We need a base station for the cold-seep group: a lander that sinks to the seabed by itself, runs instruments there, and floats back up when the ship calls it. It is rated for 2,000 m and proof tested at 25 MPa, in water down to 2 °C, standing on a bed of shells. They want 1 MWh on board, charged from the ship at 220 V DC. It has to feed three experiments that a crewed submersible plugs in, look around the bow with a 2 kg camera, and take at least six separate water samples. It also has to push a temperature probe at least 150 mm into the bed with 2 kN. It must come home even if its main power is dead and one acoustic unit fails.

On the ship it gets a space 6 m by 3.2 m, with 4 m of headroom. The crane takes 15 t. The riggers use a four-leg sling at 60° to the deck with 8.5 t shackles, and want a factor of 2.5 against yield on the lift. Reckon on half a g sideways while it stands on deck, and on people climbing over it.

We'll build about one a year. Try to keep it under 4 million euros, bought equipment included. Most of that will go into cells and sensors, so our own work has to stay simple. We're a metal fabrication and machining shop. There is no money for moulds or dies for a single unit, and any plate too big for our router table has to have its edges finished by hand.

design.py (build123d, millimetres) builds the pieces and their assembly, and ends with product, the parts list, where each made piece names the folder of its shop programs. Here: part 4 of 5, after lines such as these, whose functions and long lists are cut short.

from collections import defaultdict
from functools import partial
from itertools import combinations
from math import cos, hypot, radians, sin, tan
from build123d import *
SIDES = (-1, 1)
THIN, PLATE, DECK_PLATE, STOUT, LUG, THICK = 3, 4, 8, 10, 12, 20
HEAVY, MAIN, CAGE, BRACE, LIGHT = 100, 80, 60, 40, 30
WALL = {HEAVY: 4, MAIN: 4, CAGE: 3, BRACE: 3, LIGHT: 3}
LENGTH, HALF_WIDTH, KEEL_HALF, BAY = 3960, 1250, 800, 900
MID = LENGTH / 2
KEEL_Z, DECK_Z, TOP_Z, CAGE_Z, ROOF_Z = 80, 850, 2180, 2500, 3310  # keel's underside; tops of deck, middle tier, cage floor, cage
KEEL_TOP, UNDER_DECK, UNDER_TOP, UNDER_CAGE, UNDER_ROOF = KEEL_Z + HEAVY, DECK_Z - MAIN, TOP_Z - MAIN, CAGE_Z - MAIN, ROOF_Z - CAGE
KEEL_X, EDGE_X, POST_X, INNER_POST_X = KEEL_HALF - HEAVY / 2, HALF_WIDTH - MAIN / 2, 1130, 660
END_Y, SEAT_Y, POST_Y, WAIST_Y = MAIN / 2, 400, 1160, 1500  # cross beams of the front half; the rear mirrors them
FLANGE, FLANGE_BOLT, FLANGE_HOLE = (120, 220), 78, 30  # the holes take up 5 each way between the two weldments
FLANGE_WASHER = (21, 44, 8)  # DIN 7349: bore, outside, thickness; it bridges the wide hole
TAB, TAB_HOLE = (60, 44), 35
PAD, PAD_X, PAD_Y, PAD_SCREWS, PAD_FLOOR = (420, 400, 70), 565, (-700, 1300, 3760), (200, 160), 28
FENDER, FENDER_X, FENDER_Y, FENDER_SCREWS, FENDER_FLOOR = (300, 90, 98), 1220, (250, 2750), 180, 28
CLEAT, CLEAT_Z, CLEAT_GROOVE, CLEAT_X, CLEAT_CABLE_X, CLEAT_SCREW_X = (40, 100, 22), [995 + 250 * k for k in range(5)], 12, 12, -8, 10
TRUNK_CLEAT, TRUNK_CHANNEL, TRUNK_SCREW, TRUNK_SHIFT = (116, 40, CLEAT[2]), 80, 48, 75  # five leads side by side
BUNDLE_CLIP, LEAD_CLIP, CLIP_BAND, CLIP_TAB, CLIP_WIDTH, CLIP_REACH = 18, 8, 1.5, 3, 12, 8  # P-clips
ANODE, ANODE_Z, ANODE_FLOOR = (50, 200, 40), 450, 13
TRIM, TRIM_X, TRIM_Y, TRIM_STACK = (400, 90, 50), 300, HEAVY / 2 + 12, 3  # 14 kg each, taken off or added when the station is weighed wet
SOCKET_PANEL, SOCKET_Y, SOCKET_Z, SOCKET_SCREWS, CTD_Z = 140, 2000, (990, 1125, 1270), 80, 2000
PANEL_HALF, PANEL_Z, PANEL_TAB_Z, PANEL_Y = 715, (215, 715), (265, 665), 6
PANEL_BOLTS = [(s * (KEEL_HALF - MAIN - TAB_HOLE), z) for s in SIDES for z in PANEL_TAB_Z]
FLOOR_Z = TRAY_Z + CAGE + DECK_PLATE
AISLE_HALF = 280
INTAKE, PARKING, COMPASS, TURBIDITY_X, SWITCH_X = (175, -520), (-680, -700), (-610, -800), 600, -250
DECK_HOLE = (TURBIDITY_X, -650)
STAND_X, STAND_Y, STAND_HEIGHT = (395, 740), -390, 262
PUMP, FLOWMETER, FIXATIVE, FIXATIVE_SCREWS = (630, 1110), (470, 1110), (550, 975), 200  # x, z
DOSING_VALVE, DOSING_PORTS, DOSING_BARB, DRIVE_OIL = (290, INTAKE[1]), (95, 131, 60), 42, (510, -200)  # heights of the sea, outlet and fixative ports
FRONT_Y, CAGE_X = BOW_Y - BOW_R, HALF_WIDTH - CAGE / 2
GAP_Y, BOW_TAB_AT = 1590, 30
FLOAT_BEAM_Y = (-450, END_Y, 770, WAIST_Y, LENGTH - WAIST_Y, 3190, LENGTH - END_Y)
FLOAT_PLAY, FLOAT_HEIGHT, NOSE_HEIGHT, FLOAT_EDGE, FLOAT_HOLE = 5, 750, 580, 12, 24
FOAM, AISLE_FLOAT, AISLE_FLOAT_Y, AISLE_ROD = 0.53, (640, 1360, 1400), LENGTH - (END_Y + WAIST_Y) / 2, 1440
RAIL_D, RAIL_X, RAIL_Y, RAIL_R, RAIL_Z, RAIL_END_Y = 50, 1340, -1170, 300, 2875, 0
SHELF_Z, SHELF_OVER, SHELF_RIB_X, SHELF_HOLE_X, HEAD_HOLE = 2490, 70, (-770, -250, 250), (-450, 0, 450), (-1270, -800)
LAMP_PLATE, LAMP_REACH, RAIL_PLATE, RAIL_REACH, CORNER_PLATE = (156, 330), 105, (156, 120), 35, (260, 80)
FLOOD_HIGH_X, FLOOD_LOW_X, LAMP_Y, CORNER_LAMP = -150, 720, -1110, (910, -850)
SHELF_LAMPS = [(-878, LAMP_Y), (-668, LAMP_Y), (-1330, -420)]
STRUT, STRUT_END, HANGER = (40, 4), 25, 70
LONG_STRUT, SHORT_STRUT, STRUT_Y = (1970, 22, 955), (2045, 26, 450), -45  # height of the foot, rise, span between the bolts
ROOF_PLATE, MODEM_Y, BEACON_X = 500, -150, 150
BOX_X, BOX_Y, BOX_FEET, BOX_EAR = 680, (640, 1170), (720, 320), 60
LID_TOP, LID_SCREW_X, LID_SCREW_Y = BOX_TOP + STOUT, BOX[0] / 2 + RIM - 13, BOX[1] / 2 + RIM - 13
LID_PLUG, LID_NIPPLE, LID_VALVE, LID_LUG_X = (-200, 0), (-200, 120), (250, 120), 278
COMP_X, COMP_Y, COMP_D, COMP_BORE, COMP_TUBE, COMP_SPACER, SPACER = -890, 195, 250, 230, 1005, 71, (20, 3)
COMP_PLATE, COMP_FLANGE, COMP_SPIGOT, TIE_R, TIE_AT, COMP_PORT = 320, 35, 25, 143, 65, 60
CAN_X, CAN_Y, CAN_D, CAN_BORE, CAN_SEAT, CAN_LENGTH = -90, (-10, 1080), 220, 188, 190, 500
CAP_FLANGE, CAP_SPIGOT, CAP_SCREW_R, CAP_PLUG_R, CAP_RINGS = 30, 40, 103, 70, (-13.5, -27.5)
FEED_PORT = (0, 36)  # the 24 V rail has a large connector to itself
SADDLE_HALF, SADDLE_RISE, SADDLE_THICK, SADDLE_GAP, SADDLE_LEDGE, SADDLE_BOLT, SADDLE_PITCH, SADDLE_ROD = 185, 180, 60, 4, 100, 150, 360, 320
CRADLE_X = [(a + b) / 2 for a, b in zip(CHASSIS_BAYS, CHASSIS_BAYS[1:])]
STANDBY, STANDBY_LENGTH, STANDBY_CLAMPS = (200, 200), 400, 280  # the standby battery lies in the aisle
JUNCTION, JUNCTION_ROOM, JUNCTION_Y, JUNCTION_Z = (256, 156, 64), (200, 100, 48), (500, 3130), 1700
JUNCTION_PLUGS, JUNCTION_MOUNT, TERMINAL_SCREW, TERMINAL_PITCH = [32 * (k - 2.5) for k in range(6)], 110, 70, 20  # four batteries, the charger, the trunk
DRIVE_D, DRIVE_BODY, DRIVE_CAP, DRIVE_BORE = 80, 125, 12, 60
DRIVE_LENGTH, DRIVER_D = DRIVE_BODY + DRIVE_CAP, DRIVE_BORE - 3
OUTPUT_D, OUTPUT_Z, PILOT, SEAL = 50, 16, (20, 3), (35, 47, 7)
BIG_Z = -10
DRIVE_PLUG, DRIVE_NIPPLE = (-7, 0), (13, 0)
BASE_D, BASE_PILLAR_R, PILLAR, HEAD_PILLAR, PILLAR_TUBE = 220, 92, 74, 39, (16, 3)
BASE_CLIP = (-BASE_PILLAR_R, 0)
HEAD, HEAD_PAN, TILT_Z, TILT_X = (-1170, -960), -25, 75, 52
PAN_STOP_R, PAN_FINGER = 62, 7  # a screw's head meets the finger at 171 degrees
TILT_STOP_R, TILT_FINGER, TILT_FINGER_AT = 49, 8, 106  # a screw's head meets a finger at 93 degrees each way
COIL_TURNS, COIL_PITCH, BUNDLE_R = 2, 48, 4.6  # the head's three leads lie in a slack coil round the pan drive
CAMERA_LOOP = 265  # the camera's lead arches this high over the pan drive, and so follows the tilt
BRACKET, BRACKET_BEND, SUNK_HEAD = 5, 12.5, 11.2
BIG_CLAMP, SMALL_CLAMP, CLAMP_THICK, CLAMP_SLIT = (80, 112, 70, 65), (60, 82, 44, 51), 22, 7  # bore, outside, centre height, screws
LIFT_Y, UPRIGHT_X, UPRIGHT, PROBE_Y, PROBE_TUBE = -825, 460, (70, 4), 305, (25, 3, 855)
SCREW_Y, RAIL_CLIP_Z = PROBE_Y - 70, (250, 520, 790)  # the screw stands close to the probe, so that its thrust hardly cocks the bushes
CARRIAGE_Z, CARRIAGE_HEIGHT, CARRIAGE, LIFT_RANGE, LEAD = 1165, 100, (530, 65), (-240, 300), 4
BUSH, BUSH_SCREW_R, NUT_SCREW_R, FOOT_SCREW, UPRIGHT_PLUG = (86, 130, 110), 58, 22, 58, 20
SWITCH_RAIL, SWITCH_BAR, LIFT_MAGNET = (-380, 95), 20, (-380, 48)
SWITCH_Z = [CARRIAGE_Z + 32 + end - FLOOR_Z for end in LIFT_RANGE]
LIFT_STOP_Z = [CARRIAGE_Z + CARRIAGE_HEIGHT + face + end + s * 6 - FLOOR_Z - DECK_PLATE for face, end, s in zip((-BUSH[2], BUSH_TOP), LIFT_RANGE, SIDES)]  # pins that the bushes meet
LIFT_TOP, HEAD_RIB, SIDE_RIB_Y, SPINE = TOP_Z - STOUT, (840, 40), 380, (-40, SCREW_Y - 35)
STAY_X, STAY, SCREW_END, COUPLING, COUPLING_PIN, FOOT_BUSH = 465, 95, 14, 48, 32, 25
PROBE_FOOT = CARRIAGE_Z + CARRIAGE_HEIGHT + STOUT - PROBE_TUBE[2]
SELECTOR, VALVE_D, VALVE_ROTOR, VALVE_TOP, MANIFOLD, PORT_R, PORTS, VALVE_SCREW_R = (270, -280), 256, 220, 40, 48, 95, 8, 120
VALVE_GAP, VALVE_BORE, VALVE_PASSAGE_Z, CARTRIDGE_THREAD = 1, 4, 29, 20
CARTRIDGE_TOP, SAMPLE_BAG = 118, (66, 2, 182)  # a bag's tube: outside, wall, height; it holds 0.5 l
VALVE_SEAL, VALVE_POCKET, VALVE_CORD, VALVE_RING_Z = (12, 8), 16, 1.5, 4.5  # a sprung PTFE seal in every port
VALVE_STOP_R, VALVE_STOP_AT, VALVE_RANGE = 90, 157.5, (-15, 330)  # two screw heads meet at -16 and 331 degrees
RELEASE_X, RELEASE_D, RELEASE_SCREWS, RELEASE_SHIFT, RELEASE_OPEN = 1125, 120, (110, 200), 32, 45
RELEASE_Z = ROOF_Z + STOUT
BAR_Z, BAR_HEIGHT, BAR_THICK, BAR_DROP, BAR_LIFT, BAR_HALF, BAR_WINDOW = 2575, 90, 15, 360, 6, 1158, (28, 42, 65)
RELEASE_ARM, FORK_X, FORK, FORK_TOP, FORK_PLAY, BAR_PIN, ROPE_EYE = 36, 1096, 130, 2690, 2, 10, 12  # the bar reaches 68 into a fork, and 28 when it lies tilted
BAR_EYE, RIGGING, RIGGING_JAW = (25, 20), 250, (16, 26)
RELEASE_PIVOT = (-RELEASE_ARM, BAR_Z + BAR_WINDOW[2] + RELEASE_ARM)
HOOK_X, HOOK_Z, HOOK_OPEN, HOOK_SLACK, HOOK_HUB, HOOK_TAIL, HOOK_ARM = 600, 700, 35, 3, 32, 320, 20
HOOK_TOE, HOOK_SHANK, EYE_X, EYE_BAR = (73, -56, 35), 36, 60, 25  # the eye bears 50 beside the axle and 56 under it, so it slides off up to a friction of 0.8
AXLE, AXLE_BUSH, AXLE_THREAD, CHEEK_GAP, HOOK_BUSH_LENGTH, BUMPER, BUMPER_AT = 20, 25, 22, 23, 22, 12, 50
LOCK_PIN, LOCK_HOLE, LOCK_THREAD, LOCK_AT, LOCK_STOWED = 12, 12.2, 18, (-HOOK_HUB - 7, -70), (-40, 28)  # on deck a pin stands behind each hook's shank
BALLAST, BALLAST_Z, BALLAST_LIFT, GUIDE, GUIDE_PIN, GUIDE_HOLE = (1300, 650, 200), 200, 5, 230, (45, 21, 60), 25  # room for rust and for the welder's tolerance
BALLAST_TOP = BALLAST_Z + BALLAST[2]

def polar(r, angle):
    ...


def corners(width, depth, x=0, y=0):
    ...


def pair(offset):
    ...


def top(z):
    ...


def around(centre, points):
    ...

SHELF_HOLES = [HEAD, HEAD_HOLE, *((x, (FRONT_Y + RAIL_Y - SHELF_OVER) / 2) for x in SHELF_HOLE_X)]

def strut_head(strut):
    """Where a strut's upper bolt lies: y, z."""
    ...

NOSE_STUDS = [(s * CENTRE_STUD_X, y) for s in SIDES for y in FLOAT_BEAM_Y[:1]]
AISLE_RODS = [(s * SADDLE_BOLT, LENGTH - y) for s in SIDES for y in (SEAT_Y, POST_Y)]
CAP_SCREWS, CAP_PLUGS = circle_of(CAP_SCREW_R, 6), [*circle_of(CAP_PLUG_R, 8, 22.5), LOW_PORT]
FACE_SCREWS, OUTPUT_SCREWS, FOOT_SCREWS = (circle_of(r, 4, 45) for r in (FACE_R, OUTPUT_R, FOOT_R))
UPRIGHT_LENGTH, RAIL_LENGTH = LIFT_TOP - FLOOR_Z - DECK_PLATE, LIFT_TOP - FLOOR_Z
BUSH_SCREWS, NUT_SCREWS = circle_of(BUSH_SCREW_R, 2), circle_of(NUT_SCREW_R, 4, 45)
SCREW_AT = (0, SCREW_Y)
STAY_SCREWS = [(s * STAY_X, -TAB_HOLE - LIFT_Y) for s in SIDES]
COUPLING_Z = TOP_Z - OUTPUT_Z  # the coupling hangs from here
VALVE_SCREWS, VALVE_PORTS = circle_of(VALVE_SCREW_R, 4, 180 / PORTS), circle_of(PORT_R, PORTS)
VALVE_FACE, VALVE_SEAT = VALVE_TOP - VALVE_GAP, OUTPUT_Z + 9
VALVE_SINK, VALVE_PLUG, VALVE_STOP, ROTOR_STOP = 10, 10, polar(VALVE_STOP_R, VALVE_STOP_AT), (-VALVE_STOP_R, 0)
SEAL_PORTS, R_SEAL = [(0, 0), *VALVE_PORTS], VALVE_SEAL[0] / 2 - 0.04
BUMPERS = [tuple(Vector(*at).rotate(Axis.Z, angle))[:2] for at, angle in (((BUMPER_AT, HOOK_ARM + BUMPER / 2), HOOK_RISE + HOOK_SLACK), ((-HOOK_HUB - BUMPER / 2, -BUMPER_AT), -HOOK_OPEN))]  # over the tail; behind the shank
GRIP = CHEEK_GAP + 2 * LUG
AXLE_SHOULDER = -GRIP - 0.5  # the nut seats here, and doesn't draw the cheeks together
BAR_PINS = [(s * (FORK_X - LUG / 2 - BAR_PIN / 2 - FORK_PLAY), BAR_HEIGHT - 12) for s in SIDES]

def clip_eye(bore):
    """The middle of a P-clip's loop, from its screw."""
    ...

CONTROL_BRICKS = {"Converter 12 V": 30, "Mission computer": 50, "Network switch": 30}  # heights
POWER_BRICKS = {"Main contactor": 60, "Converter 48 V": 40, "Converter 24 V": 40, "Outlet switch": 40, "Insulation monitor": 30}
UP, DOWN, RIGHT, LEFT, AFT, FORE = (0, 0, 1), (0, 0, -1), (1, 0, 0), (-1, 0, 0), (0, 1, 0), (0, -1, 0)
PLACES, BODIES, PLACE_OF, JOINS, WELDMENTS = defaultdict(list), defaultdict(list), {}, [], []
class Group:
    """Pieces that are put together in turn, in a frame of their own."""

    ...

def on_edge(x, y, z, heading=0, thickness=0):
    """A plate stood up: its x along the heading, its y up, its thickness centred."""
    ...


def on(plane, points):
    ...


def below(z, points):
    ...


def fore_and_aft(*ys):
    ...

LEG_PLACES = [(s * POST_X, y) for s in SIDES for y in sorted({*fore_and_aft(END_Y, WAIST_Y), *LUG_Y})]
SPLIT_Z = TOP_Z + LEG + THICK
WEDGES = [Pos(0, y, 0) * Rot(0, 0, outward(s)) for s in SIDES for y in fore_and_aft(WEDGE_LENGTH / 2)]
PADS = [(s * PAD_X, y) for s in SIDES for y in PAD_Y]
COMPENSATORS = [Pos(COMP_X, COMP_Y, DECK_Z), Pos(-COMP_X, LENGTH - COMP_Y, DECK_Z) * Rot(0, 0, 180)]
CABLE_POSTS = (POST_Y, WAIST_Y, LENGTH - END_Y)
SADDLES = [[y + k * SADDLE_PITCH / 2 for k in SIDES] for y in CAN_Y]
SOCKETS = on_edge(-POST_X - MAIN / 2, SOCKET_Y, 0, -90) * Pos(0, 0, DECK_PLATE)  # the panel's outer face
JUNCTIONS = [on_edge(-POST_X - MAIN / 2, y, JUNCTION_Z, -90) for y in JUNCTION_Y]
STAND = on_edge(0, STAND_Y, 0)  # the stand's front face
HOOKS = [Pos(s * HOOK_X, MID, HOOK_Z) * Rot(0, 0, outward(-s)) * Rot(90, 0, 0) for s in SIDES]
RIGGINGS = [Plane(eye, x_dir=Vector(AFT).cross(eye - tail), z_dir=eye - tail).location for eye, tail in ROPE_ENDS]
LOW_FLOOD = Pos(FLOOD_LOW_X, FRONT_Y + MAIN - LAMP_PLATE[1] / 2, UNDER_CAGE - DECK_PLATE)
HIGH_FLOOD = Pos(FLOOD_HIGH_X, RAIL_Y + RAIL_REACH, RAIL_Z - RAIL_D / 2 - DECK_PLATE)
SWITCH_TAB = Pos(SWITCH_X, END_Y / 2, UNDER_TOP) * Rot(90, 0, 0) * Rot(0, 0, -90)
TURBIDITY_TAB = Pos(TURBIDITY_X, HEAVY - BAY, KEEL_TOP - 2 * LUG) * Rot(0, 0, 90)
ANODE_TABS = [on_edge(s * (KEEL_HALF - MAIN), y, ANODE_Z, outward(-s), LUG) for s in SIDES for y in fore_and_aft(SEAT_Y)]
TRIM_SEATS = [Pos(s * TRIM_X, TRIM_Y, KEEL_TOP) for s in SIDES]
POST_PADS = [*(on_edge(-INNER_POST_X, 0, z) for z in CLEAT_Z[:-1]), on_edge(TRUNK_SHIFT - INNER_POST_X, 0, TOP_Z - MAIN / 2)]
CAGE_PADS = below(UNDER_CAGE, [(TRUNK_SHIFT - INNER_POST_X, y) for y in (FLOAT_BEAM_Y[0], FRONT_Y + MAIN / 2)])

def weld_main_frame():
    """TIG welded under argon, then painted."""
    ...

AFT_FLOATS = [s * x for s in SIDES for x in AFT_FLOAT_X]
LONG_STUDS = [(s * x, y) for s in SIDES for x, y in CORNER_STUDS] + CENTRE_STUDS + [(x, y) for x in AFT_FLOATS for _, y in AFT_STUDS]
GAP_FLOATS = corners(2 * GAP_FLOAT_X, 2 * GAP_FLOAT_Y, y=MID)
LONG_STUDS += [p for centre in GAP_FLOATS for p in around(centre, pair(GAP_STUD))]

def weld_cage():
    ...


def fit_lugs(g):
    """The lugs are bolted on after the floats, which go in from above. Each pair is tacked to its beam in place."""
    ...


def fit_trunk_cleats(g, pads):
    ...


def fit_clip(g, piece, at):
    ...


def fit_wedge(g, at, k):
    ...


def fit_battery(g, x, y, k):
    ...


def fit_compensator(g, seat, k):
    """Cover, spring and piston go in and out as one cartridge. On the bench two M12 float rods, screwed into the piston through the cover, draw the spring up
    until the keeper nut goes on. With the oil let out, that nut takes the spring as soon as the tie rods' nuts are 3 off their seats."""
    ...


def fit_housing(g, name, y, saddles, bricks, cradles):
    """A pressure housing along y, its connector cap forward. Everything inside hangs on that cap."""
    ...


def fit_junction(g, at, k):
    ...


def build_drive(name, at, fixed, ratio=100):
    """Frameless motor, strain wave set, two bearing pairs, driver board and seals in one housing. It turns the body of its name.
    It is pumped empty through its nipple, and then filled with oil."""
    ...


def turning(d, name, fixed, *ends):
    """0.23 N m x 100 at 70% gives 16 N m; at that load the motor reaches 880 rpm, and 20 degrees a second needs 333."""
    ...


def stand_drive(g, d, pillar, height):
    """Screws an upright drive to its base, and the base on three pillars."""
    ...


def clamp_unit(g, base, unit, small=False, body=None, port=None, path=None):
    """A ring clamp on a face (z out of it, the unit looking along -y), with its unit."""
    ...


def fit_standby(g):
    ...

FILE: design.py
def fit_lift(g):
    at, plate_top, guides = Pos(0, LIFT_Y, 0), CARRIAGE_Z + CARRIAGE_HEIGHT, []

    def stop_pins(end):
        return [g.put("Pin 12x90", on_edge(x, LIFT_Y, FLOOR_Z + DECK_PLATE + LIFT_STOP_Z[end], 90, 90), join=(guide, "press")) for (x, _), guide in zip(pair(UPRIGHT_X), guides)]

    for s, side in zip(SIDES, ("left", "right")):
        post = Group(f"{side} upright", at * Pos(s * UPRIGHT_X, 0, FLOOR_Z), welded=True)
        post.put("Upright foot", Location())
        guides.append(post.put("Upright", Pos(0, 0, DECK_PLATE) * Rot(0, 0, 90)))
        JOINS.append([post.put("Upright plug", Pos(0, 0, RAIL_LENGTH - UPRIGHT_PLUG)), guides[-1], "weld"])
        g.fit(post, UP)
    bumpers = [stop_pins(0)]
    g.put("Screw M8x16", on(at * Pos(0, 0, FLOOR_Z + DECK_PLATE), [p for foot in pair(UPRIGHT_X) for p in around(foot, pair(FOOT_SCREW))]))
    g.put("Screw foot", at * Pos(*SCREW_AT, FLOOR_Z))
    g.on_washers("Screw M5x20", on(at * Pos(*SCREW_AT, FLOOR_Z + LUG), pair(NUT_SCREW_R)))
    frame = Group("carriage frame", at, "carriage", welded=True)
    plates = [frame.put("Carriage plate", Pos(0, 0, CARRIAGE_Z))]
    frame.put("Carriage web", on_edge(0, DECK_PLATE + 2 - CARRIAGE[1], CARRIAGE_Z + CARRIAGE_HEIGHT / 2), UP)
    frame.put("Carriage spine", on_edge(0, sum(SPINE) / 2, CARRIAGE_Z + CARRIAGE_HEIGHT / 2, 90, DECK_PLATE), UP)
    plates.append(frame.put("Carriage plate", Pos(0, 0, plate_top - STOUT)))
    stem = frame.put("Probe tube", Pos(0, PROBE_Y, PROBE_FOOT), DOWN)
    JOINS.extend([stem, p, "weld"] for p in plates)
    carriage = Group("carriage", at, "carriage")
    carriage.steps += frame.steps
    bushes = carriage.put("Guide bush", on(top(plate_top), pair(UPRIGHT_X)))
    carriage.on_washers("Screw M5x20", on(top(plate_top + STOUT), [p for bush in pair(UPRIGHT_X) for p in around(bush, BUSH_SCREWS)]))
    carriage.put("Lift magnet", Pos(*LIFT_MAGNET, CARRIAGE_Z + STOUT), path=[(0, 0, 12), (0, 120, 0)])
    nut = carriage.put("Lead nut", Pos(*SCREW_AT, plate_top), travel=450)
    screw = carriage.with_last("Lead screw", Pos(*SCREW_AT), "lift screw")
    carriage.put("Screw M5x20", on(top(plate_top + STOUT), around(SCREW_AT, NUT_SCREWS)))
    g.fit(carriage, UP, 1900)
    bumpers.append(stop_pins(1))
    STOPS.extend({"joint": "lift", "at": end, "between": [bushes[0], pins[0]]} for end, pins in zip(LIFT_RANGE, bumpers))
    probe = g.put("Probe head", at * Pos(0, PROBE_Y, PROBE_FOOT), DOWN, 60, "carriage")
    pin = at * on_edge(0, PROBE_Y, PROBE_FOOT + 20)
    g.put("Screw M6x35", pin * Pos(0, 0, PROBE_TUBE[0] / 2), body="carriage")
    g.put("Locknut M6", pin * Rot(180, 0, 0) * Pos(0, 0, PROBE_TUBE[0] / 2), body="carriage")
    rail = Group("switch rail", at * Pos(*SWITCH_RAIL, FLOOR_Z))
    rail.put("Switch rail", Location())
    face = Plane.XZ.offset(SWITCH_BAR / 2)
    rail.put("Reed switch", on(face, [(0, z) for z in SWITCH_Z]))
    rail.put("Screw M4x20", on(face.offset(LUG), [(0, z + s * 20) for z in SWITCH_Z for s in SIDES]))
    clips = [fit_clip(rail, "Lead clip", on_edge(0, SWITCH_BAR / 2, z, 180)) for z in RAIL_CLIP_Z]
    g.fit(rail, AFT, 100)
    g.put("Screw M8x20", rail.at * Pos(0, 0, -DECK_PLATE) * Rot(180, 0, 0), path=[(0, 0, -400), (0, -400, 0)])
    head = at * Pos(0, 0, TOP_Z)
    d = build_drive("lift screw", head * Pos(*SCREW_AT) * Rot(0, 180, 0), "frame", 50)
    bridge = Group("lift head", head, welded=True)
    bridge.put("Lift head", Pos(0, 0, -STOUT))
    bridge.put("Head rib", [on_edge(0, SCREW_Y + s * (DRIVE_D / 2 + DECK_PLATE), 0, 0, STOUT) for s in SIDES], UP)
    bridge.put("Head rib", [on_edge(s * (HEAD_RIB[0] + STOUT) / 2, SIDE_RIB_Y, 0, 90, STOUT) for s in SIDES], UP)
    d.fit(bridge, UP, 120)
    d.put("Screw M5x20", on(top(STOUT), FACE_SCREWS))
    coupling = d.put("Screw coupling", Pos(0, 0, OUTPUT_Z), body="lift screw")
    d.put("Screw M5x16", on(top(OUTPUT_Z + 8), OUTPUT_SCREWS), body="lift screw")
    g.fit(d, UP)
    g.put("Screw M12x25", on(head, pair(UPRIGHT_X)))
    g.put("Screw M8x20", on(head, [SWITCH_RAIL]))
    g.put("Screw M10x20", on(head, STAY_SCREWS))
    g.put("Pin 5x28", at * on_edge(0, SCREW_Y + 14, COUPLING_Z - COUPLING_PIN), body="lift screw", join=(coupling, "press"))
    JOINTS[-1:-1] = [{"name": "lift", "type": "slide", "on": "frame", "moves": "carriage", "at": [0, LIFT_Y + SCREW_Y, CARRIAGE_Z], "axis": UP, "range": list(LIFT_RANGE)},
                     {"name": "lift screw", "type": "hinge", "on": "frame", "moves": "lift screw", "at": d.point(0, 0, BIG_Z), "axis": d.way(UP)}]
    COUPLES.insert(-1, {"follows": "lift screw", "drive": "lift", "ratio": 360 / LEAD, "between": [screw, nut], "unit": True})
    # The driver reads its shunt and holds this motor to 0.9 A: 4.8 N m, or 2.4 kN at the nut (an output bearing takes 3.3) and, after the bushes' friction, 2.2 kN at the probe
    DRIVES.append({"joint": "lift", "by": d.motor, "rated": 2000, "peak": 2200, "speed": 1.1, "brake": True})
    TOOLS.append({"on": probe, "at": [0, LIFT_Y + PROBE_Y, PROBE_FOOT - 390], "payload_kg": 20})
    d.clips = clips
    return d


def fit_selector(g):
    d = build_drive("selector", Pos(*SELECTOR, FLOOR_Z + PILLAR + DECK_PLATE + DRIVE_LENGTH), "frame")
    turning(d, "selector", "frame", *VALVE_RANGE)
    stand_drive(g, d, "Pillar", PILLAR)
    valve = Group("valve", d.at)
    valve.steps = g.steps
    shell = Group("valve body", d.at)
    shell.put("Valve body", Location())
    shell.put("Screw M6x20", Pos(*VALVE_STOP, 8))
    shell.put("Locknut M6", below(0, [VALVE_STOP]))
    valve.fit(shell, UP, 120)
    valve.put("Screw M5x16", on(top(8), FACE_SCREWS))
    rotor = Group("valve rotor", d.at, "selector")
    rotor.put("Valve rotor", Location())
    rotor.put("Valve plug", on(Plane.YZ.offset(VALVE_ROTOR / 2 - 0.5), [(0, VALVE_PASSAGE_Z)]))
    rotor.put("Screw M6x12", below(OUTPUT_Z, [ROTOR_STOP]))
    valve.fit(rotor, UP, 120)
    valve.put("Screw M5x16", on(top(VALVE_SEAT), OUTPUT_SCREWS), body="selector")
    cover = Group("manifold", d.at)
    cover.put("Manifold", Pos(0, 0, VALVE_TOP))
    cover.put("Valve spring", on(top(VALVE_FACE + VALVE_SEAL[1]), SEAL_PORTS), DOWN, 40)
    for k, place in enumerate(on(top(VALVE_FACE), SEAL_PORTS), 1):
        seal = Group(f"valve seal {k}", d.at * place)
        seal.put("Valve seal", Location())
        seal.put("Valve O-ring", Pos(0, 0, VALVE_RING_Z), travel=20)
        cover.fit(seal, DOWN, 40)
    valve.fit(cover, UP, 120)
    face = top(VALVE_TOP + MANIFOLD)
    valve.on_washers("Screw M6x65", on(face, VALVE_SCREWS))
    valve.put("Nipple", on(face, [(0, 0), VALVE_PORTS[0]]))
    cartridges = valve.put("Filter cartridge", on(face, VALVE_PORTS[1:]))
    for cartridge, outlet in zip(cartridges, on(face.offset(CARTRIDGE_TOP), VALVE_PORTS[1:])):
        valve.put("Sample bag", outlet, join=(cartridge, "clamp"))
    return d


def fit_camera_head(g):
    pan = build_drive("pan", Pos(*HEAD, SHELF_Z + HEAD_PILLAR + DECK_PLATE + DRIVE_LENGTH) * Rot(0, 0, HEAD_PAN), "frame")
    turning(pan, "pan", "frame", -170, 170)
    pan.put("Pan stop", Location())
    pan.put("Sunk screw M5x20", on(top(LUG), FACE_SCREWS))
    stand_drive(g, pan, "Head pillar", HEAD_PILLAR)
    pan.clip = fit_clip(g, "Bundle clip", pan.at * Pos(*BASE_CLIP, -DRIVE_LENGTH) * Rot(0, 0, 180))
    head = Group("head", pan.at, "pan")
    head.steps = g.steps
    bracket = Group("tilt bracket", pan.at, "pan")
    bracket.put("Tilt bracket", Rot(90, 0, 0))
    bracket.put("Screw M8x16", below(OUTPUT_Z, [(-PAN_STOP_R, 0)]))
    bracket.put("Locknut M8", Pos(-PAN_STOP_R, 0, OUTPUT_Z + BRACKET))
    head.fit(bracket, UP, 80)
    head.put("Screw M5x12", on(top(OUTPUT_Z + BRACKET), OUTPUT_SCREWS), travel=60)
    axis = Pos(TILT_X, 0, TILT_Z) * Rot(0, 90, 0)
    tilt = build_drive("tilt", pan.at * axis, "pan")
    turning(tilt, "tilt", "pan", -90, 90)
    tilt.clip = fit_clip(tilt, "Bundle clip", *below(-DRIVE_LENGTH, FOOT_SCREWS[:1]))
    head.fit(tilt, LEFT, 40)
    head.put("Tilt stop", axis * Pos(0, 0, BRACKET), travel=40)
    head.put("Sunk screw M5x20", on(axis * Pos(0, 0, BRACKET + DECK_PLATE), FACE_SCREWS), travel=40)
    mount = Group("camera plate", pan.at * axis, "tilt")
    mount.put("Camera plate", Pos(0, 0, OUTPUT_Z))
    mount.put("Screw M8x20", below(OUTPUT_Z, [(0, TILT_STOP_R)]))
    mount.put("Locknut M8", Pos(0, TILT_STOP_R, OUTPUT_Z + DECK_PLATE))
    head.fit(mount, RIGHT, 40)
    head.put("Sunk screw M5x16", on(axis * Pos(0, 0, OUTPUT_Z + DECK_PLATE), OUTPUT_SCREWS), travel=40, body="tilt")
    camera = clamp_unit(head, axis * Pos(0, 0, OUTPUT_Z + DECK_PLATE), "Head camera", small=True, body="tilt", port="Head camera port")
    TOOLS.append({"on": camera.unit, "at": camera.point(0, SMALL_CLAMP[2], 76), "payload_kg": 2})
    return pan, tilt, camera


def hang_ballast(g, cheeks, guides):
    """The ballast is hung last. The lock pins hold the hooks shut until the ropes are set, and on deck; they are stowed for the launch."""
    slab = Group("ballast", Pos(0, MID, 0), "ballast", welded=True)
    weight = slab.put("Ballast", Pos(0, 0, BALLAST_Z))
    eyes = slab.put("Ballast eye", [on_edge(s * (HOOK_X - EYE_X), 0, BALLAST_TOP, 90, THICK) for s in SIDES], UP)
    g.fit(slab, DOWN, 600)
    for s, side, at, pair_of_cheeks in zip(SIDES, ("left", "right"), HOOKS, cheeks):
        name = f"hook {side}"
        lever = Group(name, at, name)
        hook = lever.put("Ballast hook", Pos(0, 0, -THICK / 2))
        lever.put("Hook bush", Pos(0, 0, -HOOK_BUSH_LENGTH / 2), join=(hook, "press"))  # and shut in between the cheeks
        g.fit(lever, path=[(s * 27, 0, 0), (0, 0, -6), (s * 870, 0, 0)])
        g.put("Hook axle", at * Pos(0, 0, GRIP / 2))
        g.put("Locknut M16", at * Pos(0, 0, GRIP / 2 + AXLE_SHOULDER) * Rot(180, 0, 0), path=[lever.way((0, 0, -60)), (s * 870, 0, 0)])
        shut, opened = g.put("Pin 12x45", on(at * Pos(0, 0, -22.5), BUMPERS), join=(pair_of_cheeks[0], "press"))
        g.put("Lock pin", at * Pos(*LOCK_STOWED, GRIP / 2))
        g.put("Locknut M12", at * Pos(*LOCK_STOWED, -GRIP / 2) * Rot(180, 0, 0), path=[lever.way((0, 0, -60)), (s * 870, 0, 0)])
        JOINTS.append({"name": name, "type": "hinge", "on": "frame", "moves": name, "at": lever.point(0, 0, 0), "axis": lever.way(DOWN), "range": [-HOOK_SLACK, HOOK_OPEN]})
        STOPS.extend([{"joint": name, "at": -HOOK_SLACK, "between": [hook, shut]}, {"joint": name, "at": HOOK_OPEN, "between": [hook, opened]}])
        COUPLES.append({"follows": name, "drive": "bar", "ratio": -HOOK_OPEN / BAR_DROP, "cable": True})
    JOINTS.append({"name": "ballast", "type": "slide", "on": "frame", "moves": "ballast", "at": [0, MID, BALLAST_TOP], "axis": UP, "range": [-BALLAST_Z, BALLAST_LIFT], "comes_out": True})
    FOLLOWERS.append({"joint": "ballast", "between": [eyes[0], "Ballast hook-1"], "toward": -1})
    STOPS.append({"joint": "ballast", "at": BALLAST_LIFT, "between": [weight, guides[0]]})


def lay_bar(g, forks):
    bar = Group("bar", on_edge(0, MID, BAR_Z), "bar")
    name = bar.put("Connecting bar", Pos(0, 0, -BAR_THICK / 2))
    bar.put("Pin 10x30", on(top(-15), BAR_PINS), join=(name, "press"))
    g.fit(bar, path=[(0, 0, FORK_TOP - BAR_Z + 15), (2 * HALF_WIDTH, 0, 0)])
    for s, rigging in zip(SIDES, RIGGINGS):
        g.put("Rigging screw", rigging, g.way(DOWN, rigging), 60, "bar")
        pin = on_edge(s * BAR_EYE[0], MID, BAR_Z + BAR_EYE[1])
        g.put("Screw M10x40", pin * Pos(0, 0, RIGGING_JAW[1] / 2), travel=60, body="bar")
        g.put("Locknut M10", pin * Rot(180, 0, 0) * Pos(0, 0, RIGGING_JAW[1] / 2), travel=60, body="bar")
    JOINTS.append({"name": "bar", "type": "slide", "on": "frame", "moves": "bar", "at": [0, MID, BAR_Z], "axis": UP, "range": [-BAR_DROP, BAR_LIFT]})
    FOLLOWERS.insert(0, {"joint": "bar", "between": [name, "Release hook-1", "Release hook-2"], "toward": -1})
    STOPS.extend([{"joint": "bar", "at": -BAR_DROP, "between": [name, forks[0]]}, {"joint": "bar", "at": BAR_LIFT, "between": [name, "Release body-1"]}])


def fit_releases(g):
    """Each is a latch with its own battery, receiver and cam motor: the ship calls it, not the station's controller."""
    for s, side in zip(SIDES, ("left", "right")):
        name, x = f"release {side}", s * RELEASE_X
        case = g.put("Release body", Pos(x, MID, RELEASE_Z), path=[(0, -RELEASE_SHIFT, 0), (0, 0, 900)])
        pivot = [x, MID + RELEASE_PIVOT[0], RELEASE_PIVOT[1]]
        hook = g.with_last("Release hook", Pos(*pivot), name)
        g.put("Screw M8x20", on(Pos(x, MID, RELEASE_Z + LUG), corners(*RELEASE_SCREWS)))
        JOINTS.append({"name": name, "type": "hinge", "on": "frame", "moves": name, "at": pivot, "axis": LEFT, "range": [0, RELEASE_OPEN], "holds_by": [case, hook]})


JOINTS, STOPS, COUPLES, FOLLOWERS, SPRINGS, DRIVES, TOOLS = [], [], [], [], [], [], []
frame, cheeks, guides = weld_main_frame()
station = Group("station")
station.steps += frame.steps
station.put("Pad", [Pos(*p, PAD[2]) * Rot(180, 0, 0) for p in PADS])
station.on_washers("Screw M10x40", below(PAD[2] - PAD_FLOOR, [p for pad in PADS for p in corners(*PAD_SCREWS, *pad)]))
station.put("Anode", [tab * Pos(TAB_HOLE, 0, LUG) for tab in ANODE_TABS], travel=60)
station.put("Screw M10x25", [tab * Pos(TAB_HOLE, 0, LUG + ANODE_FLOOR) for tab in ANODE_TABS], travel=60)
for k in range(TRIM_STACK):
    station.put("Trim weight", [seat * Pos(0, 0, LUG + k * TRIM[2]) for seat in TRIM_SEATS], FORE, BAY / 2)
for seat in TRIM_SEATS:
    station.put("Screw M8x160", on(seat * Pos(0, 0, LUG + TRIM_STACK * TRIM[2]), pair(FENDER_SCREWS / 2)), path=[(0, 0, 170), (0, -BAY / 2, 0)])
station.put("Keel panel", on_edge(0, PANEL_Y + PLATE, 0), path=[(0, -BAY / 2, 0), (2 * KEEL_HALF, 0, 0)])
station.put("Bolt M10x16", [on_edge(x, PANEL_Y, z) for x, z in PANEL_BOLTS], travel=40)
for k, at in enumerate(WEDGES, 1):
    fit_wedge(station, at, k)
for s in SIDES:
    station.put("Fender", [Pos(s * FENDER_X, y, DECK_Z + LUG) * Rot(0, 0, s * 90) for y in FENDER_Y], (s, 0, 0), 200)
station.on_washers("Screw M8x40", on(top(DECK_Z + LUG + FENDER_FLOOR), [(s * EDGE_X, y + k * FENDER_SCREWS / 2) for s in SIDES for y in FENDER_Y for k in SIDES]))
CLEATS = [Pos(CLEAT_X - POST_X, y - MAIN / 2 - DECK_PLATE - CLEAT[2], z) for y in CABLE_POSTS for z in CLEAT_Z]
station.put("Cleat", [at * Rot(-90, 0, 0) for at in CLEATS], path=[(0, -20, 0), (200, 0, 0), (0, 0, 1500)])
station.on_washers("Screw M6x30", [at * on_edge(CLEAT_SCREW_X, 0, 0) for at in CLEATS], path=[(0, -45, 0), (200, 0, 0), (0, 0, 1500)])
fit_trunk_cleats(station, POST_PADS)
junctions = [fit_junction(station, at, k) for k, at in enumerate(JUNCTIONS, 1)]
control = fit_housing(station, "control housing", CAN_Y[0], SADDLES[0], list(CONTROL_BRICKS), CRADLE_X[2:])
power = fit_housing(station, "power housing", CAN_Y[1], SADDLES[1], list(POWER_BRICKS), CRADLE_X)
standby = fit_standby(station)
compensators = [fit_compensator(station, at, k) for k, at in enumerate(COMPENSATORS, 1)]
batteries = [fit_battery(station, s * BOX_X, y, 4 * (s > 0) + k) for s in SIDES for k, y in enumerate(fore_and_aft(*BOX_Y), 1)]
station.put("Aisle float", Pos(0, 0, DECK_Z + HEAVY), travel=1600)
AISLE_TOP = DECK_Z + HEAVY + AISLE_FLOAT[2]
station.put("Float rod", on(top(AISLE_TOP + 20), AISLE_RODS), travel=1500)
for place in below(DECK_Z + HEAVY - WALL[HEAVY], AISLE_RODS):
    station.put("Locknut M12", place, path=[(0, 0, -25), (place.position.X / 2, 0, 0)])
station.put("Float washer", on(top(AISLE_TOP), AISLE_RODS))
station.put("Locknut M12", on(top(AISLE_TOP + 4), AISLE_RODS))
station.put("Wet-mate socket", WET_MATES := on(SOCKETS, [(0, z) for z in SOCKET_Z]))

station.put("Parking socket", PARKED := Pos(*PARKING, FLOOR_Z))
station.with_last("Wet-mate plug", PARKED * Rot(0, 0, 90))
for at in [*WET_MATES, PARKED]:
    station.put("Screw M8x20", on(at * Pos(0, 0, STOUT), pair(SOCKET_SCREWS / 2)))
ctd = clamp_unit(station, SOCKETS * Pos(0, CTD_Z, 0) * Rot(0, 0, 180), "CTD")
selector = fit_selector(station)
station.put("Fixative tank", STAND * Pos(*FIXATIVE, 0))
station.put("Screw M8x25", [STAND * p for p in below(-DECK_PLATE, around(FIXATIVE, pair(FIXATIVE_SCREWS / 2)))], travel=50)
pump = clamp_unit(station, STAND * Pos(*PUMP, 0) * Rot(0, 0, 180), "Pump")
flowmeter = clamp_unit(station, STAND * Pos(*FLOWMETER, 0) * Rot(0, 0, 180), "Flowmeter", small=True)
station.put("Dosing valve", Pos(*DOSING_VALVE, FLOOR_Z))
drive_oil = clamp_unit(station, Pos(*DRIVE_OIL, FLOOR_Z) * Rot(0, 0, -90), "Drive compensator")
station.put("Intake lance", Pos(*INTAKE, FLOOR_Z - DECK_PLATE), DOWN)
station.put("Locknut M16", Pos(*INTAKE, FLOOR_Z))
station.put("Attitude sensor", Pos(*COMPASS, FLOOR_Z))
station.put("Locknut M10", below(FLOOR_Z - DECK_PLATE, [COMPASS, DOSING_VALVE]), path=[(0, 0, -30), (0, 100, 0), (0, 0, -400), (0, -500, 0)])
station.put("Turbidity sensor", TURBIDITY_TAB * Pos(TAB_HOLE, 0, LUG))
corner_lamp = clamp_unit(station, Pos(*CORNER_LAMP, FLOOR_Z + DECK_PLATE), "Corner lamp", port="Corner lamp port")
station.put("Main switch", SWITCH_TAB * Pos(TAB_HOLE, 0, LUG) * Rot(0, 0, 90) * Pos(0, -70, 0))
station.put("Screw M10x20", SWITCH_TAB * Pos(TAB_HOLE, 0, LUG + 8))
lift = fit_lift(station)
cage, forks = weld_cage()
station.fit(cage, UP, 800)
for s in SIDES:
    seats = on(top(SPLIT_Z + THICK), [(x, y + k * FLANGE_BOLT) for x, y in LEG_PLACES for k in SIDES if s * x > 0])
    station.put("Flange washer", seats, path=[(0, 0, 10), (s * 250, 0, 0)])
    station.put("Bolt M20x50", [seat * Pos(0, 0, FLANGE_WASHER[2]) for seat in seats], path=[(0, 0, 55), (s * 250, 0, 0)])
    for piece, brace in (("Long strut", LONG_STRUT), ("Short strut", SHORT_STRUT)):
        x = s * (INNER_POST_X + LUG / 2)
        ends = [Vector(x, STRUT_Y, brace[0]), Vector(x, *strut_head(brace))][::s]
        way = (ends[1] - ends[0]).normalized()
        station.put(piece, Plane(ends[0], x_dir=Vector(s, 0, 0).cross(way), z_dir=way).location * Pos(-sum(STRUT) / 2, 0, -STRUT_END), (s, 0, 0))
        station.put("Bolt M12x16", [Pos(end) * Rot(0, s * 90, 0) * Pos(0, 0, STRUT[1]) for end in ends])
fit_trunk_cleats(station, CAGE_PADS)
lay_bar(station, forks)
station.put("Modem", Pos(0, MID + MODEM_Y, RELEASE_Z))
station.put("Flash beacon", Pos(-BEACON_X, MID - MODEM_Y, RELEASE_Z))
station.put("Satellite beacon", Pos(BEACON_X, MID - MODEM_Y, RELEASE_Z))
station.put("Locknut M16", below(ROOF_Z, [(0, MID + MODEM_Y)]))
station.put("Locknut M12", below(ROOF_Z, [(s * BEACON_X, MID - MODEM_Y) for s in SIDES]))
station.put("Corner float", [Pos(0, 0, CAGE_Z + FLOAT_HEIGHT) * Rot(0, 180, 0), Pos(0, 0, CAGE_Z)], UP, 900)
station.put("Nose float", Pos(0, 0, CAGE_Z), travel=900)
station.put("Centre float", Pos(0, 0, CAGE_Z), travel=900)
station.put("Aft float", [Pos(x, 0, CAGE_Z) for x in AFT_FLOATS], travel=900)
station.put("Gap float", on(top(CAGE_Z), GAP_FLOATS), travel=900)
STUD_SEATS = on(top(CAGE_Z + FLOAT_HEIGHT), LONG_STUDS) + on(top(CAGE_Z + NOSE_HEIGHT), NOSE_STUDS)
station.put("Float washer", STUD_SEATS)
station.put("Locknut M12", [at * Pos(0, 0, 4) for at in STUD_SEATS])
fit_lugs(station)
fit_releases(station)
for holes_in, z, points in (("Deck-1", FLOOR_Z, [DECK_HOLE]), ("Shelf-1", SHELF_Z, SHELF_HOLES)):
    station.put("Grommet", on(top(z - DECK_PLATE), points), travel=40, join=(holes_in, "snap"))
floods = [clamp_unit(station, HIGH_FLOOD * Pos(0, RAIL_REACH, 0) * Rot(0, 180, 0), "Floodlight", port="Floodlight port", path=[(0, 0, -160), (0, -300, 0)]),
          clamp_unit(station, LOW_FLOOD * Pos(0, -LAMP_REACH, DECK_PLATE), "Floodlight", port="Floodlight port", path=[(0, 0, 160), (0, -300, 0)])]
cameras = [clamp_unit(station, Pos(*p, SHELF_Z), "Shelf camera", port="Shelf camera port") for p in SHELF_LAMPS]
pan, tilt, head_camera = fit_camera_head(station)
hang_ballast(station, cheeks, guides)


# ================================================================ cables, hoses and ropes

# Supply rails
#   220 V, 20 A: eight modules (each with fuse, contactor and monitor) > two junction boxes > main contactor in the power housing.
#                Each battery lead and trunk also carries an interlock loop and a CAN pair. The magnetic main switch, the insulation monitor or a parted
#                plug breaks the loop: that opens all eight module contactors, leaves the harness dead, and so cuts every drive.
#                The charger plugs into a junction box, and closes the loop and reads the modules there.
#   Standby, 24 V, 5 A: a 340 Wh battery, charged from the 24 V rail > insulation monitor, interlock loop and main contactor's coil, and by the data trunk >
#                supervisor and modem. The main switch's second pole enables it. The monitor only measures the 220 V bus, live or dead, and closes the loop
#                if it is sound. A trip latches; for four days the supervisor can report it through the modem, shut out a module and reset it.
#   48 V, 12 A:  converter > outlet switch > three wet-mate sockets and the parked jumper, for the laboratory; each is fused, switched and has Ethernet.
#   24 V, 25 A:  converter > feed trunk on its own 40 A connectors > control board, whose nine fused and switched channels feed the four drives in two pairs (1.5 A,
#                2.5 A peak; each has its bridge, shunt and angle sensor on its driver board), two floodlights (4.2 A each), 12 V converter, pump, dosing valve,
#                corner lamp, and modem.
#   12 V, 8 A:   converter > sensor board, whose eleven fused and switched branches feed four cameras, CTD, probe, attitude sensor, flowmeter, turbidity sensor,
#                computer and network switch. The last two hang behind a diode and 2 mF, which carry them for 5 ms; a wet branch's fuse clears in 3.
# Data
#   Ethernet:    network switch > computer, cameras, and by the data trunk to the outlet switch.
#   RS-485:      computer > control board > four drives, modem and insulation monitor (which passes on the modules' CAN), at 19200 baud, slew-limited,
#                biased at the control board and without terminators. Modem and sensors also have serial lines to the computer.
#   I2C:         supervisor > sensor board; this lead also joins the 12 V return to the 24 V return.
#   Each drive counts its rotor's turns, stores them when its supply falls, and finds its zero by creeping at low current on to its axis' hard stop.
#   The reed switches end the lift's travel, and the level switch warns of lost drive oil, through the control board. Releases and beacons have their own batteries.
# Oil: each big compensator serves four batteries and their junction box; the four drives have a small one to themselves.
# A trunk ends in a moulded breakout, a hose in a tee, from which its legs go on. Hoses have ear clamps, ropes swaged eyes and shackles.
TRUNK, BUS, LEG_D, HOSE, ROPE, PLUG_TIP, NIPPLE_TIP = 12, 10, 8, 8, 6, 52, 24
LOW_RUN, HIGH_RUN, LID_RUN, RAIL_RUN, LANE = FLOOR_Z + 8, UNDER_CAGE - DECK_PLATE - TRUNK / 2, UNDER_TOP - 15, TOP_Z + 10, 16
CAN_PORTS, NINTH, FEED, OIL_HOSE = [*CAP_PLUGS, FEED_PORT], len(CAP_PLUGS) - 1, len(CAP_PLUGS), "#b8a070 plastic"
CABLES = []


def bends(d, corners, body="frame"):
    """Points and headings of a run through corners, each rounded to four and a half diameters where there is room."""
    points = [Vector(p) for p in corners]
    ways = [(b - a).normalized() for a, b in zip(points, points[1:])]
    room = [(b - a).length / (1.02 if k in (0, len(ways) - 1) else 2.04) for k, (a, b) in enumerate(zip(points, points[1:]))]
    run = [(points[0], ways[0])]
    for k, (corner, a, b) in enumerate(zip(points[1:], ways, ways[1:])):
        back = min(4.5 * d * tan(radians(a.get_angle(b)) / 2), room[k], room[k + 1])
        run += [(corner - a * back, a), (corner + b * back, b)]
    return [[body, [round(c, 1) for c in p], [round(c, 3) for c in way]] for p, way in [*run, (points[-1], ways[-1])]]


def lay(d, *corners, then=(), finish="black rubber"):
    """A run on the frame; then = [(body, corners), ...] go on after a free loop. Returns where it ends."""
    CABLES.append({"d": d, "finish": finish, "through": bends(d, corners) + [p for body, more in then for p in bends(d, more, body)]})
    return corners[-1]


def hose(*corners, then=()):
    return lay(HOSE, *corners, then=then, finish=OIL_HOSE)


def drop(can, port, reach, z=LOW_RUN):
    """From a housing's plug forward and down; its corners, then the x and y that it reaches."""
    x, y, height = can.point(*CAN_PORTS[port], CAP_FLANGE + PLUG_TIP)
    return [(x, y, height), (x, y - reach, height), (x, y - reach, z)], x, y - reach


def into(group, at, length):
    """The last straight into a mouth that looks along the group's z, or against it."""
    return group.point(*at[:2], at[2] + length), group.point(*at)


def drive_plug(drive, length):
    return into(drive, (*DRIVE_PLUG, -DRIVE_LENGTH - PLUG_TIP), -length)


def drive_nipple(drive, length):
    return into(drive, (*DRIVE_NIPPLE, -DRIVE_LENGTH - NIPPLE_TIP), -length)


def level(corners, z):
    """A last straight, with the corner from which it is reached at height z."""
    return (*corners[0][:2], z), *corners


def up_the_post(y):
    """Through the cleats of a post, and in under the top rail."""
    x, y = CLEAT_X + CLEAT_CABLE_X - POST_X, y - MAIN / 2 - DECK_PLATE - CLEAT_GROOVE / 2
    return (x, y, LOW_RUN), (x, y, LID_RUN), (x + MAIN, y, LID_RUN)


def wire_batteries():
    lid, aisle_x = LID_TOP, AISLE_HALF - 80
    for box, y, rows, compensator, post, port in zip(junctions, JUNCTION_Y, ((0, 1), (2, 3)), compensators, CABLE_POSTS[::2], (3, 0)):
        *inlets, outlet = (box.point(x, -JUNCTION[1] / 2 - PLUG_TIP, JUNCTION[2] / 2) for x in JUNCTION_PLUGS)
        x, _, z = outlet
        nipple, foot = compensator.point(0, COMP_PORT, LUG + COMP_SPACER - NIPPLE_TIP), up_the_post(post)
        sweep_y = SEAT_Y + 100 if y < MID else nipple[1]
        tee = hose(nipple, (*nipple[:2], LOW_RUN - 6), (foot[0][0], sweep_y, LOW_RUN - 6), *foot)
        for k, (battery, inlet) in enumerate(zip([batteries[row + side] for row in rows for side in (0, 4)], inlets)):
            plug, lane, sag = battery.point(*LID_PLUG, lid + PLUG_TIP), y + 180 + k * LANE, z - 60 - k * LANE
            spout, beyond_float = battery.point(*LID_NIPPLE, lid + NIPPLE_TIP), y > MID and plug[0] > 0

            def over(at, z, run):
                """Up from a lid to the height of its run; from beyond the aisle float, over it first."""
                return [at, (*at[:2], z), (-AISLE_HALF - 110, at[1], z), (-AISLE_HALF - 110, at[1], run)] if beyond_float else [at, (*at[:2], run)]

            lay(BUS, *over(plug, AISLE_TOP + 40, RAIL_RUN), (x, lane, RAIL_RUN), (x, lane, sag), (*inlet[:2], sag), inlet)
            hose(tee, *over(spout, AISLE_TOP + 10, LID_RUN)[::-1])
        mouth = box.point(JUNCTION[0] / 2 + NIPPLE_TIP, 25, JUNCTION[2] / 2)
        hose(tee, (tee[0], mouth[1] - 50, LID_RUN), (x, mouth[1] - 50, LID_RUN), (x, mouth[1] - 50, mouth[2]), mouth)
        start, px, py = drop(power, port, 80, LOW_RUN + 2 * LANE)
        across_y, run = (SEAT_Y - 2 if y < MID else outlet[1]), LOW_RUN + 2 * LANE
        way = [(px, across_y, run)] if y < MID else [(aisle_x, py, run), (aisle_x, across_y, run)]
        lay(TRUNK, *start, *way, (50 - POST_X, across_y, run), (x, outlet[1], run + 130), outlet)


def wire_power():
    lane = CAN_X + SADDLE_HALF + LANE
    for port, reach, run in ((7, 58, LOW_RUN), (FEED, 150, LOW_RUN + LANE)):
        (start, _, y), (end, _, end_y) = (drop(can, port, reach, run) for can in (power, control))
        lay(TRUNK, *start, (lane, y, run), (lane, end_y, run), *end[::-1])
    mouth = standby.point(0, BIG_CLAMP[2], STANDBY_LENGTH / 2 + 35)
    start, _, y = drop(power, NINTH, 110, mouth[2])
    lay(BUS, *start, (mouth[0], y, mouth[2]), mouth)
    for k, (socket, port) in enumerate(zip(WET_MATES, (4, 5, 6))):
        (start, _, y), back = drop(power, port, 58 + k * LANE), tuple((socket * Pos(0, 0, -45)).position)
        x, turn, side = -AISLE_HALF - (k + 2) * LANE, WAIST_Y + (1 - k) * LANE, back[0] + 70 + k * LANE
        lay(TRUNK, *start, (x, y, LOW_RUN + 4), (x, turn, LOW_RUN + 4), (side, turn, LOW_RUN), (side, SOCKET_Y, LOW_RUN), (side, *back[1:]), back)
    start, x, _ = drop(power, 2, 100, run := LOW_RUN + 3 * LANE)
    switch, post = (SWITCH_X, END_Y / 2 - LUG, UNDER_TOP - TAB_HOLE - 70), MAIN / 2 + 6 - INNER_POST_X
    lay(LEG_D, *start, (x, SEAT_Y - 20, run), (post, SEAT_Y - 20, run), (post, END_Y + 20, run), (post, END_Y + 20, UNDER_TOP - 6), (SWITCH_X, END_Y + 20, UNDER_TOP - 6), (SWITCH_X, END_Y + 20, switch[2]), switch)
    start, _, y = drop(power, 1, 130, run := LOW_RUN + 4 * LANE)
    x, bight = -AISLE_HALF - 2 * LANE, FLOOR_Z + 400
    lay(TRUNK, *start, (x, y, run), (x, 0, LOW_RUN), (x, -300, LOW_RUN + LANE), (-KEEL_X, -300, LOW_RUN + LANE), (-KEEL_X, -480, LOW_RUN), (-KEEL_X, -540, bight), (*PARKING, bight), (*PARKING, FLOOR_Z + 170))


def wire_roof():
    (start, _, y), x, foot = drop(control, 4, 58), -AISLE_HALF - LANE, up_the_post(WAIST_Y)
    split = lay(TRUNK, *start, (x, y, LOW_RUN), (x, foot[0][1], LOW_RUN), *foot, (foot[-1][0], GAP_Y + 40, LID_RUN))
    mouth, modem = into(ctd, (0, BIG_CLAMP[2], 75), 60), (0, MID + MODEM_Y)
    lay(LEG_D, split, (split[0], GAP_Y + 140, LID_RUN), (mouth[0][0], GAP_Y + 240, LID_RUN), (mouth[0][0], SOCKET_Y - 100, mouth[0][2]), *mouth)
    over = CAGE_Z + FLOAT_HEIGHT + LEG_D
    lay(LEG_D, split, (split[0], GAP_Y + 80, LID_RUN), (split[0], GAP_Y + 80, over), (0, GAP_Y + 80, over), (*modem, over), (*modem, RELEASE_Z - 33))


def wire_bay():
    start, x, y = drop(control, 5, 58, LOW_RUN + LANE)
    rail = (SWITCH_RAIL[0], LIFT_Y + SWITCH_RAIL[1])
    split = lay(TRUNK, *start, (x, y - 120, LOW_RUN + LANE), (rail[0] + 120, rail[1] + 140, LOW_RUN))
    lay(LEG_D, split, (COMPASS[0] + 20, COMPASS[1] + 150, LOW_RUN), (COMPASS[0], COMPASS[1] + 100, FLOOR_Z + 170), (*COMPASS, FLOOR_Z + 170), (*COMPASS, FLOOR_Z + 115))
    for z in SWITCH_Z:
        mouth = (rail[0] + SWITCH_BAR / 2, rail[1] - SWITCH_BAR / 2 - LUG / 2, FLOOR_Z + z)
        lay(4, split, (mouth[0] + 20, mouth[1] + 50, LOW_RUN), (mouth[0] + 20, mouth[1] + 50, mouth[2]), (mouth[0] + 20, *mouth[1:]), mouth)
    stem = (0, LIFT_Y + PROBE_Y)
    x, y, z = (lift.clips[-1] * Pos(*clip_eye(LEAD_CLIP))).position
    # The probe's lead arches over at the height of its last clip and then drops to its tube, with slack for the whole stroke
    lay(LEG_D, split, (x, y + 70, LOW_RUN), (x, y, LOW_RUN), (x, y, z + 30), then=[("carriage", [(*stem, z), (*stem, PROBE_FOOT + 35)])])

    start, _, y = drop(control, 6, 110)
    split = lay(TRUNK, *start, (SELECTOR[0] + 60, y, LOW_RUN))
    lay(LEG_D, split, (split[0] + 50, y, LOW_RUN), (split[0] + 20, SELECTOR[1] - 90, LOW_RUN), *drive_plug(selector, 26))
    back = into(pump, (0, BIG_CLAMP[2], -50), -32)
    lay(LEG_D, split, (split[0] + 50, y, LOW_RUN), (split[0] + 50, y - 20, back[0][2]), *back)
    back = into(corner_lamp, (0, BIG_CLAMP[2], -105), -90)
    lay(LEG_D, split, (split[0] + 50, y - 110, LOW_RUN), (KEEL_HALF - 40, y - 110, LOW_RUN), *back)
    lay(4, split, (split[0], y - 30, LOW_RUN), (split[0], y - 30, FLOOR_Z + 205), (*DOSING_VALVE, FLOOR_Z + 205), (*DOSING_VALVE, FLOOR_Z + 175))

    start, _, y = drop(control, NINTH, 90, run := LOW_RUN + 2 * LANE)
    split = lay(TRUNK, *start, (SELECTOR[0] + 60, y, run))
    side = flowmeter.point(SMALL_CLAMP[0] / 2, SMALL_CLAMP[2], 30)
    lay(4, split, (split[0] + 35, side[1], run), (split[0] + 35, *side[1:]), side)
    mouth = tuple((TURBIDITY_TAB * Pos(TAB_HOLE, 0, LUG + 185)).position)
    lay(LEG_D, split, (split[0] + 40, y - 30, run - LANE), (split[0] + 40, DECK_HOLE[1], run - LANE), (*DECK_HOLE, run - LANE), (*DECK_HOLE, mouth[2] + 100), (*mouth[:2], mouth[2] + 60), mouth)
    back = into(drive_oil, (0, BIG_CLAMP[2], -215), -35)
    lay(4, split, (split[0] + 50, y + 20, LOW_RUN), (back[0][0], y + 20, LOW_RUN), *level(back, LOW_RUN))

    # Sea water, or fixative while the dosing valve is powered > flowmeter > pump > selector > flushing port or one of seven cartridges > its sample bag
    water = dict(finish="white plastic")
    sea, outlet, dose = ((DOSING_VALVE[0] + s * DOSING_BARB, DOSING_VALVE[1], FLOOR_Z + z) for z, s in zip(DOSING_PORTS, (-1, 1, 1)))
    tank, inlet = (FIXATIVE[0] - 150, STAND_Y - 95, dose[2]), into(flowmeter, (0, SMALL_CLAMP[2], -65), -26)
    lay(HOSE, (*INTAKE, FLOOR_Z + 47), (*INTAKE, sea[2]), sea, **water)
    lay(HOSE, tank, (tank[0] - 22, *tank[1:]), (dose[0] + 22, *dose[1:]), dose, **water)
    lay(HOSE, outlet, (outlet[0] + 60, *outlet[1:]), *inlet, **water)
    outlet, spigot = into(flowmeter, (0, SMALL_CLAMP[2], 65), 200), into(pump, (0, BIG_CLAMP[2], 205), 60)
    lay(HOSE, *outlet[::-1], *spigot, **water)
    port, middle = pump.point(75, BIG_CLAMP[2], 145), into(selector, (0, 0, VALVE_TOP + MANIFOLD + NIPPLE_TIP), 320)  # over the sample bags, and down between them
    lay(HOSE, port, (port[0] - 45, *port[1:]), (port[0] - 60, port[1] - 10, middle[0][2]), *middle, **water)


def climb(lane, end_y, low=LOW_RUN):
    """Up the inner post through its cleats, round the struts' foot, and forward through the cleats under the cage."""
    x, y = (lane - 2) * LANE - INNER_POST_X, -DECK_PLATE - TRUNK / 2
    return (x, y, low), (x, y, CLEAT_Z[-2] + 50), (x + TRUNK_SHIFT, y, CLEAT_Z[-2] + 135), (x + TRUNK_SHIFT, y, HIGH_RUN), (x + TRUNK_SHIFT, end_y, HIGH_RUN)


def riser(port, lane, end_y):
    """From the control housing over the deck, and up."""
    (start, _, y), up = drop(control, port, 142 - lane * LANE), climb(lane, end_y)
    return *start, (up[0][0], y, LOW_RUN), *up


def round_the_head(k, source, reach, onward, finish="black rubber", then=()):
    """One of three leads: through the shelf to the clip on the pan drive's base, in a slack coil to the clip on the tilt drive, and onward.
    Panning from stop to stop only changes the coil's radius, between 90 and 145."""
    (out, up), x, count = polar(BUNDLE_R, 120 * k), HEAD_HOLE[0] + (k - 1) * LANE, 6 * COIL_TURNS
    low, high = ((pan.at.inverse() * drive.clip * Pos(*clip_eye(BUNDLE_CLIP))).position + Vector(-out, 0, up) for drive in (pan, tilt))
    enter, leave = ([pan.point(eye.X, y, eye.Z) for y in ys] for eye, ys in ((low, (60, -CLIP_WIDTH)), (high, (high.Y + CLIP_WIDTH, -reach))))
    through = bends(LEG_D, [source, (x, HEAD_HOLE[1], HIGH_RUN - (k + 1) * LANE), (x, HEAD_HOLE[1], enter[0][2]), *enter])
    for n in (*range(1, count - 4), *range(count - 3, count)):
        z, angle = max(low.Z + n * COIL_PITCH / 6, high.Z - (count - n) * 31), 180 + 60 * n
        through.append(["frame" if n < count - 4 else "pan", pan.point(*polar(-low.X, angle), z), pan.way((*polar(1, angle + 90), 0))])
    through += bends(LEG_D, [*leave, *onward], "pan") + [p for body, more in then for p in bends(LEG_D, more, body)]
    CABLES.append({"d": LEG_D, "finish": finish, "through": through})


def wire_shelf():
    hole_y, over, beneath = (FRONT_Y + RAIL_Y - SHELF_OVER) / 2, SHELF_Z + 60, HIGH_RUN - LANE
    lay(LEG_D, *riser(0, 4, LIFT_Y + SCREW_Y), *drive_plug(lift, 37))
    split = lay(TRUNK, *riser(1, 3, FRONT_Y - 40))
    for flood, x in zip(floods, SHELF_HOLE_X[1:]):
        back = into(flood, (0, BIG_CLAMP[2], -95), -40)
        lay(LEG_D, split, (split[0], hole_y + x / 30, HIGH_RUN), (x, hole_y, HIGH_RUN), (x, hole_y, over + 20), *level(back, over + 20))
    split = lay(TRUNK, *riser(2, 2, -160))
    for k, camera in enumerate(cameras[:2]):
        back, x = into(camera, (0, BIG_CLAMP[2], -105), -27), SHELF_HOLE_X[0] + k * LANE
        lay(LEG_D, split, (split[0], hole_y + 60, HIGH_RUN), (x, hole_y, HIGH_RUN), (x, hole_y, over + 90 - 80 * k), (x - 60, back[0][1], over + 90 - 80 * k), *(back if k else level(back, over + 90)))
    back = into(cameras[2], (0, BIG_CLAMP[2], -105), -70)
    lay(LEG_D, split, (split[0], back[0][1], beneath), *level(back, beneath))

    # The drives' oil, from their own compensator
    spout, run = into(drive_oil, (0, BIG_CLAMP[2], 64), 36), LOW_RUN + LANE - 1
    tee, up = hose(*level(spout, run)[::-1]), climb(1, FLOAT_BEAM_Y[0] - 90, run)
    hose(tee, *drive_nipple(selector, 35))
    tee = hose(tee, (tee[0], -100, run), (up[0][0], -100, run), *up)
    hose(tee, (tee[0], tee[1] - 90, beneath), (-100, tee[1] - 90, beneath), *drive_nipple(lift, 49))
    tee = hose(tee, (tee[0], LIFT_Y + 60, beneath), (-900, LIFT_Y + 40, beneath - LANE))
    hose(tee, *drive_nipple(pan, 129))

    # Camera head
    split = lay(TRUNK, *riser(3, 0, -700), (-900, -700, beneath))
    lay(LEG_D, split, *drive_plug(pan, 89))
    for k, source, reach, mouth, finish in ((0, split, 65, drive_plug(tilt, 28), "black rubber"), (2, tee, 50, drive_nipple(tilt, 31), OIL_HOSE)):
        round_the_head(k, source, reach, [tuple(Vector(mouth[0]) - Vector(pan.way(AFT)) * reach), *mouth], finish)
    back = into(head_camera, (0, SMALL_CLAMP[2], -70), -26)
    round_the_head(1, split, 60, [pan.point(-93, -60, 145), pan.point(-55, -25, CAMERA_LOOP), pan.point(25, 20, CAMERA_LOOP), pan.point(65, 45, 205)], then=[("tilt", level(back, back[0][2] + 40))])


def cores(group, d, corners, colours, spread):
    """Single cores side by side inside a housing, in its own frame."""
    for k, colour in enumerate(colours):
        shift = Vector(spread) * (k - (len(colours) - 1) / 2)
        CABLES.append({"d": d, "finish": f"{colour} plastic", "through": bends(d, [group.point(*(shift + p)) for p in corners], group.body)})
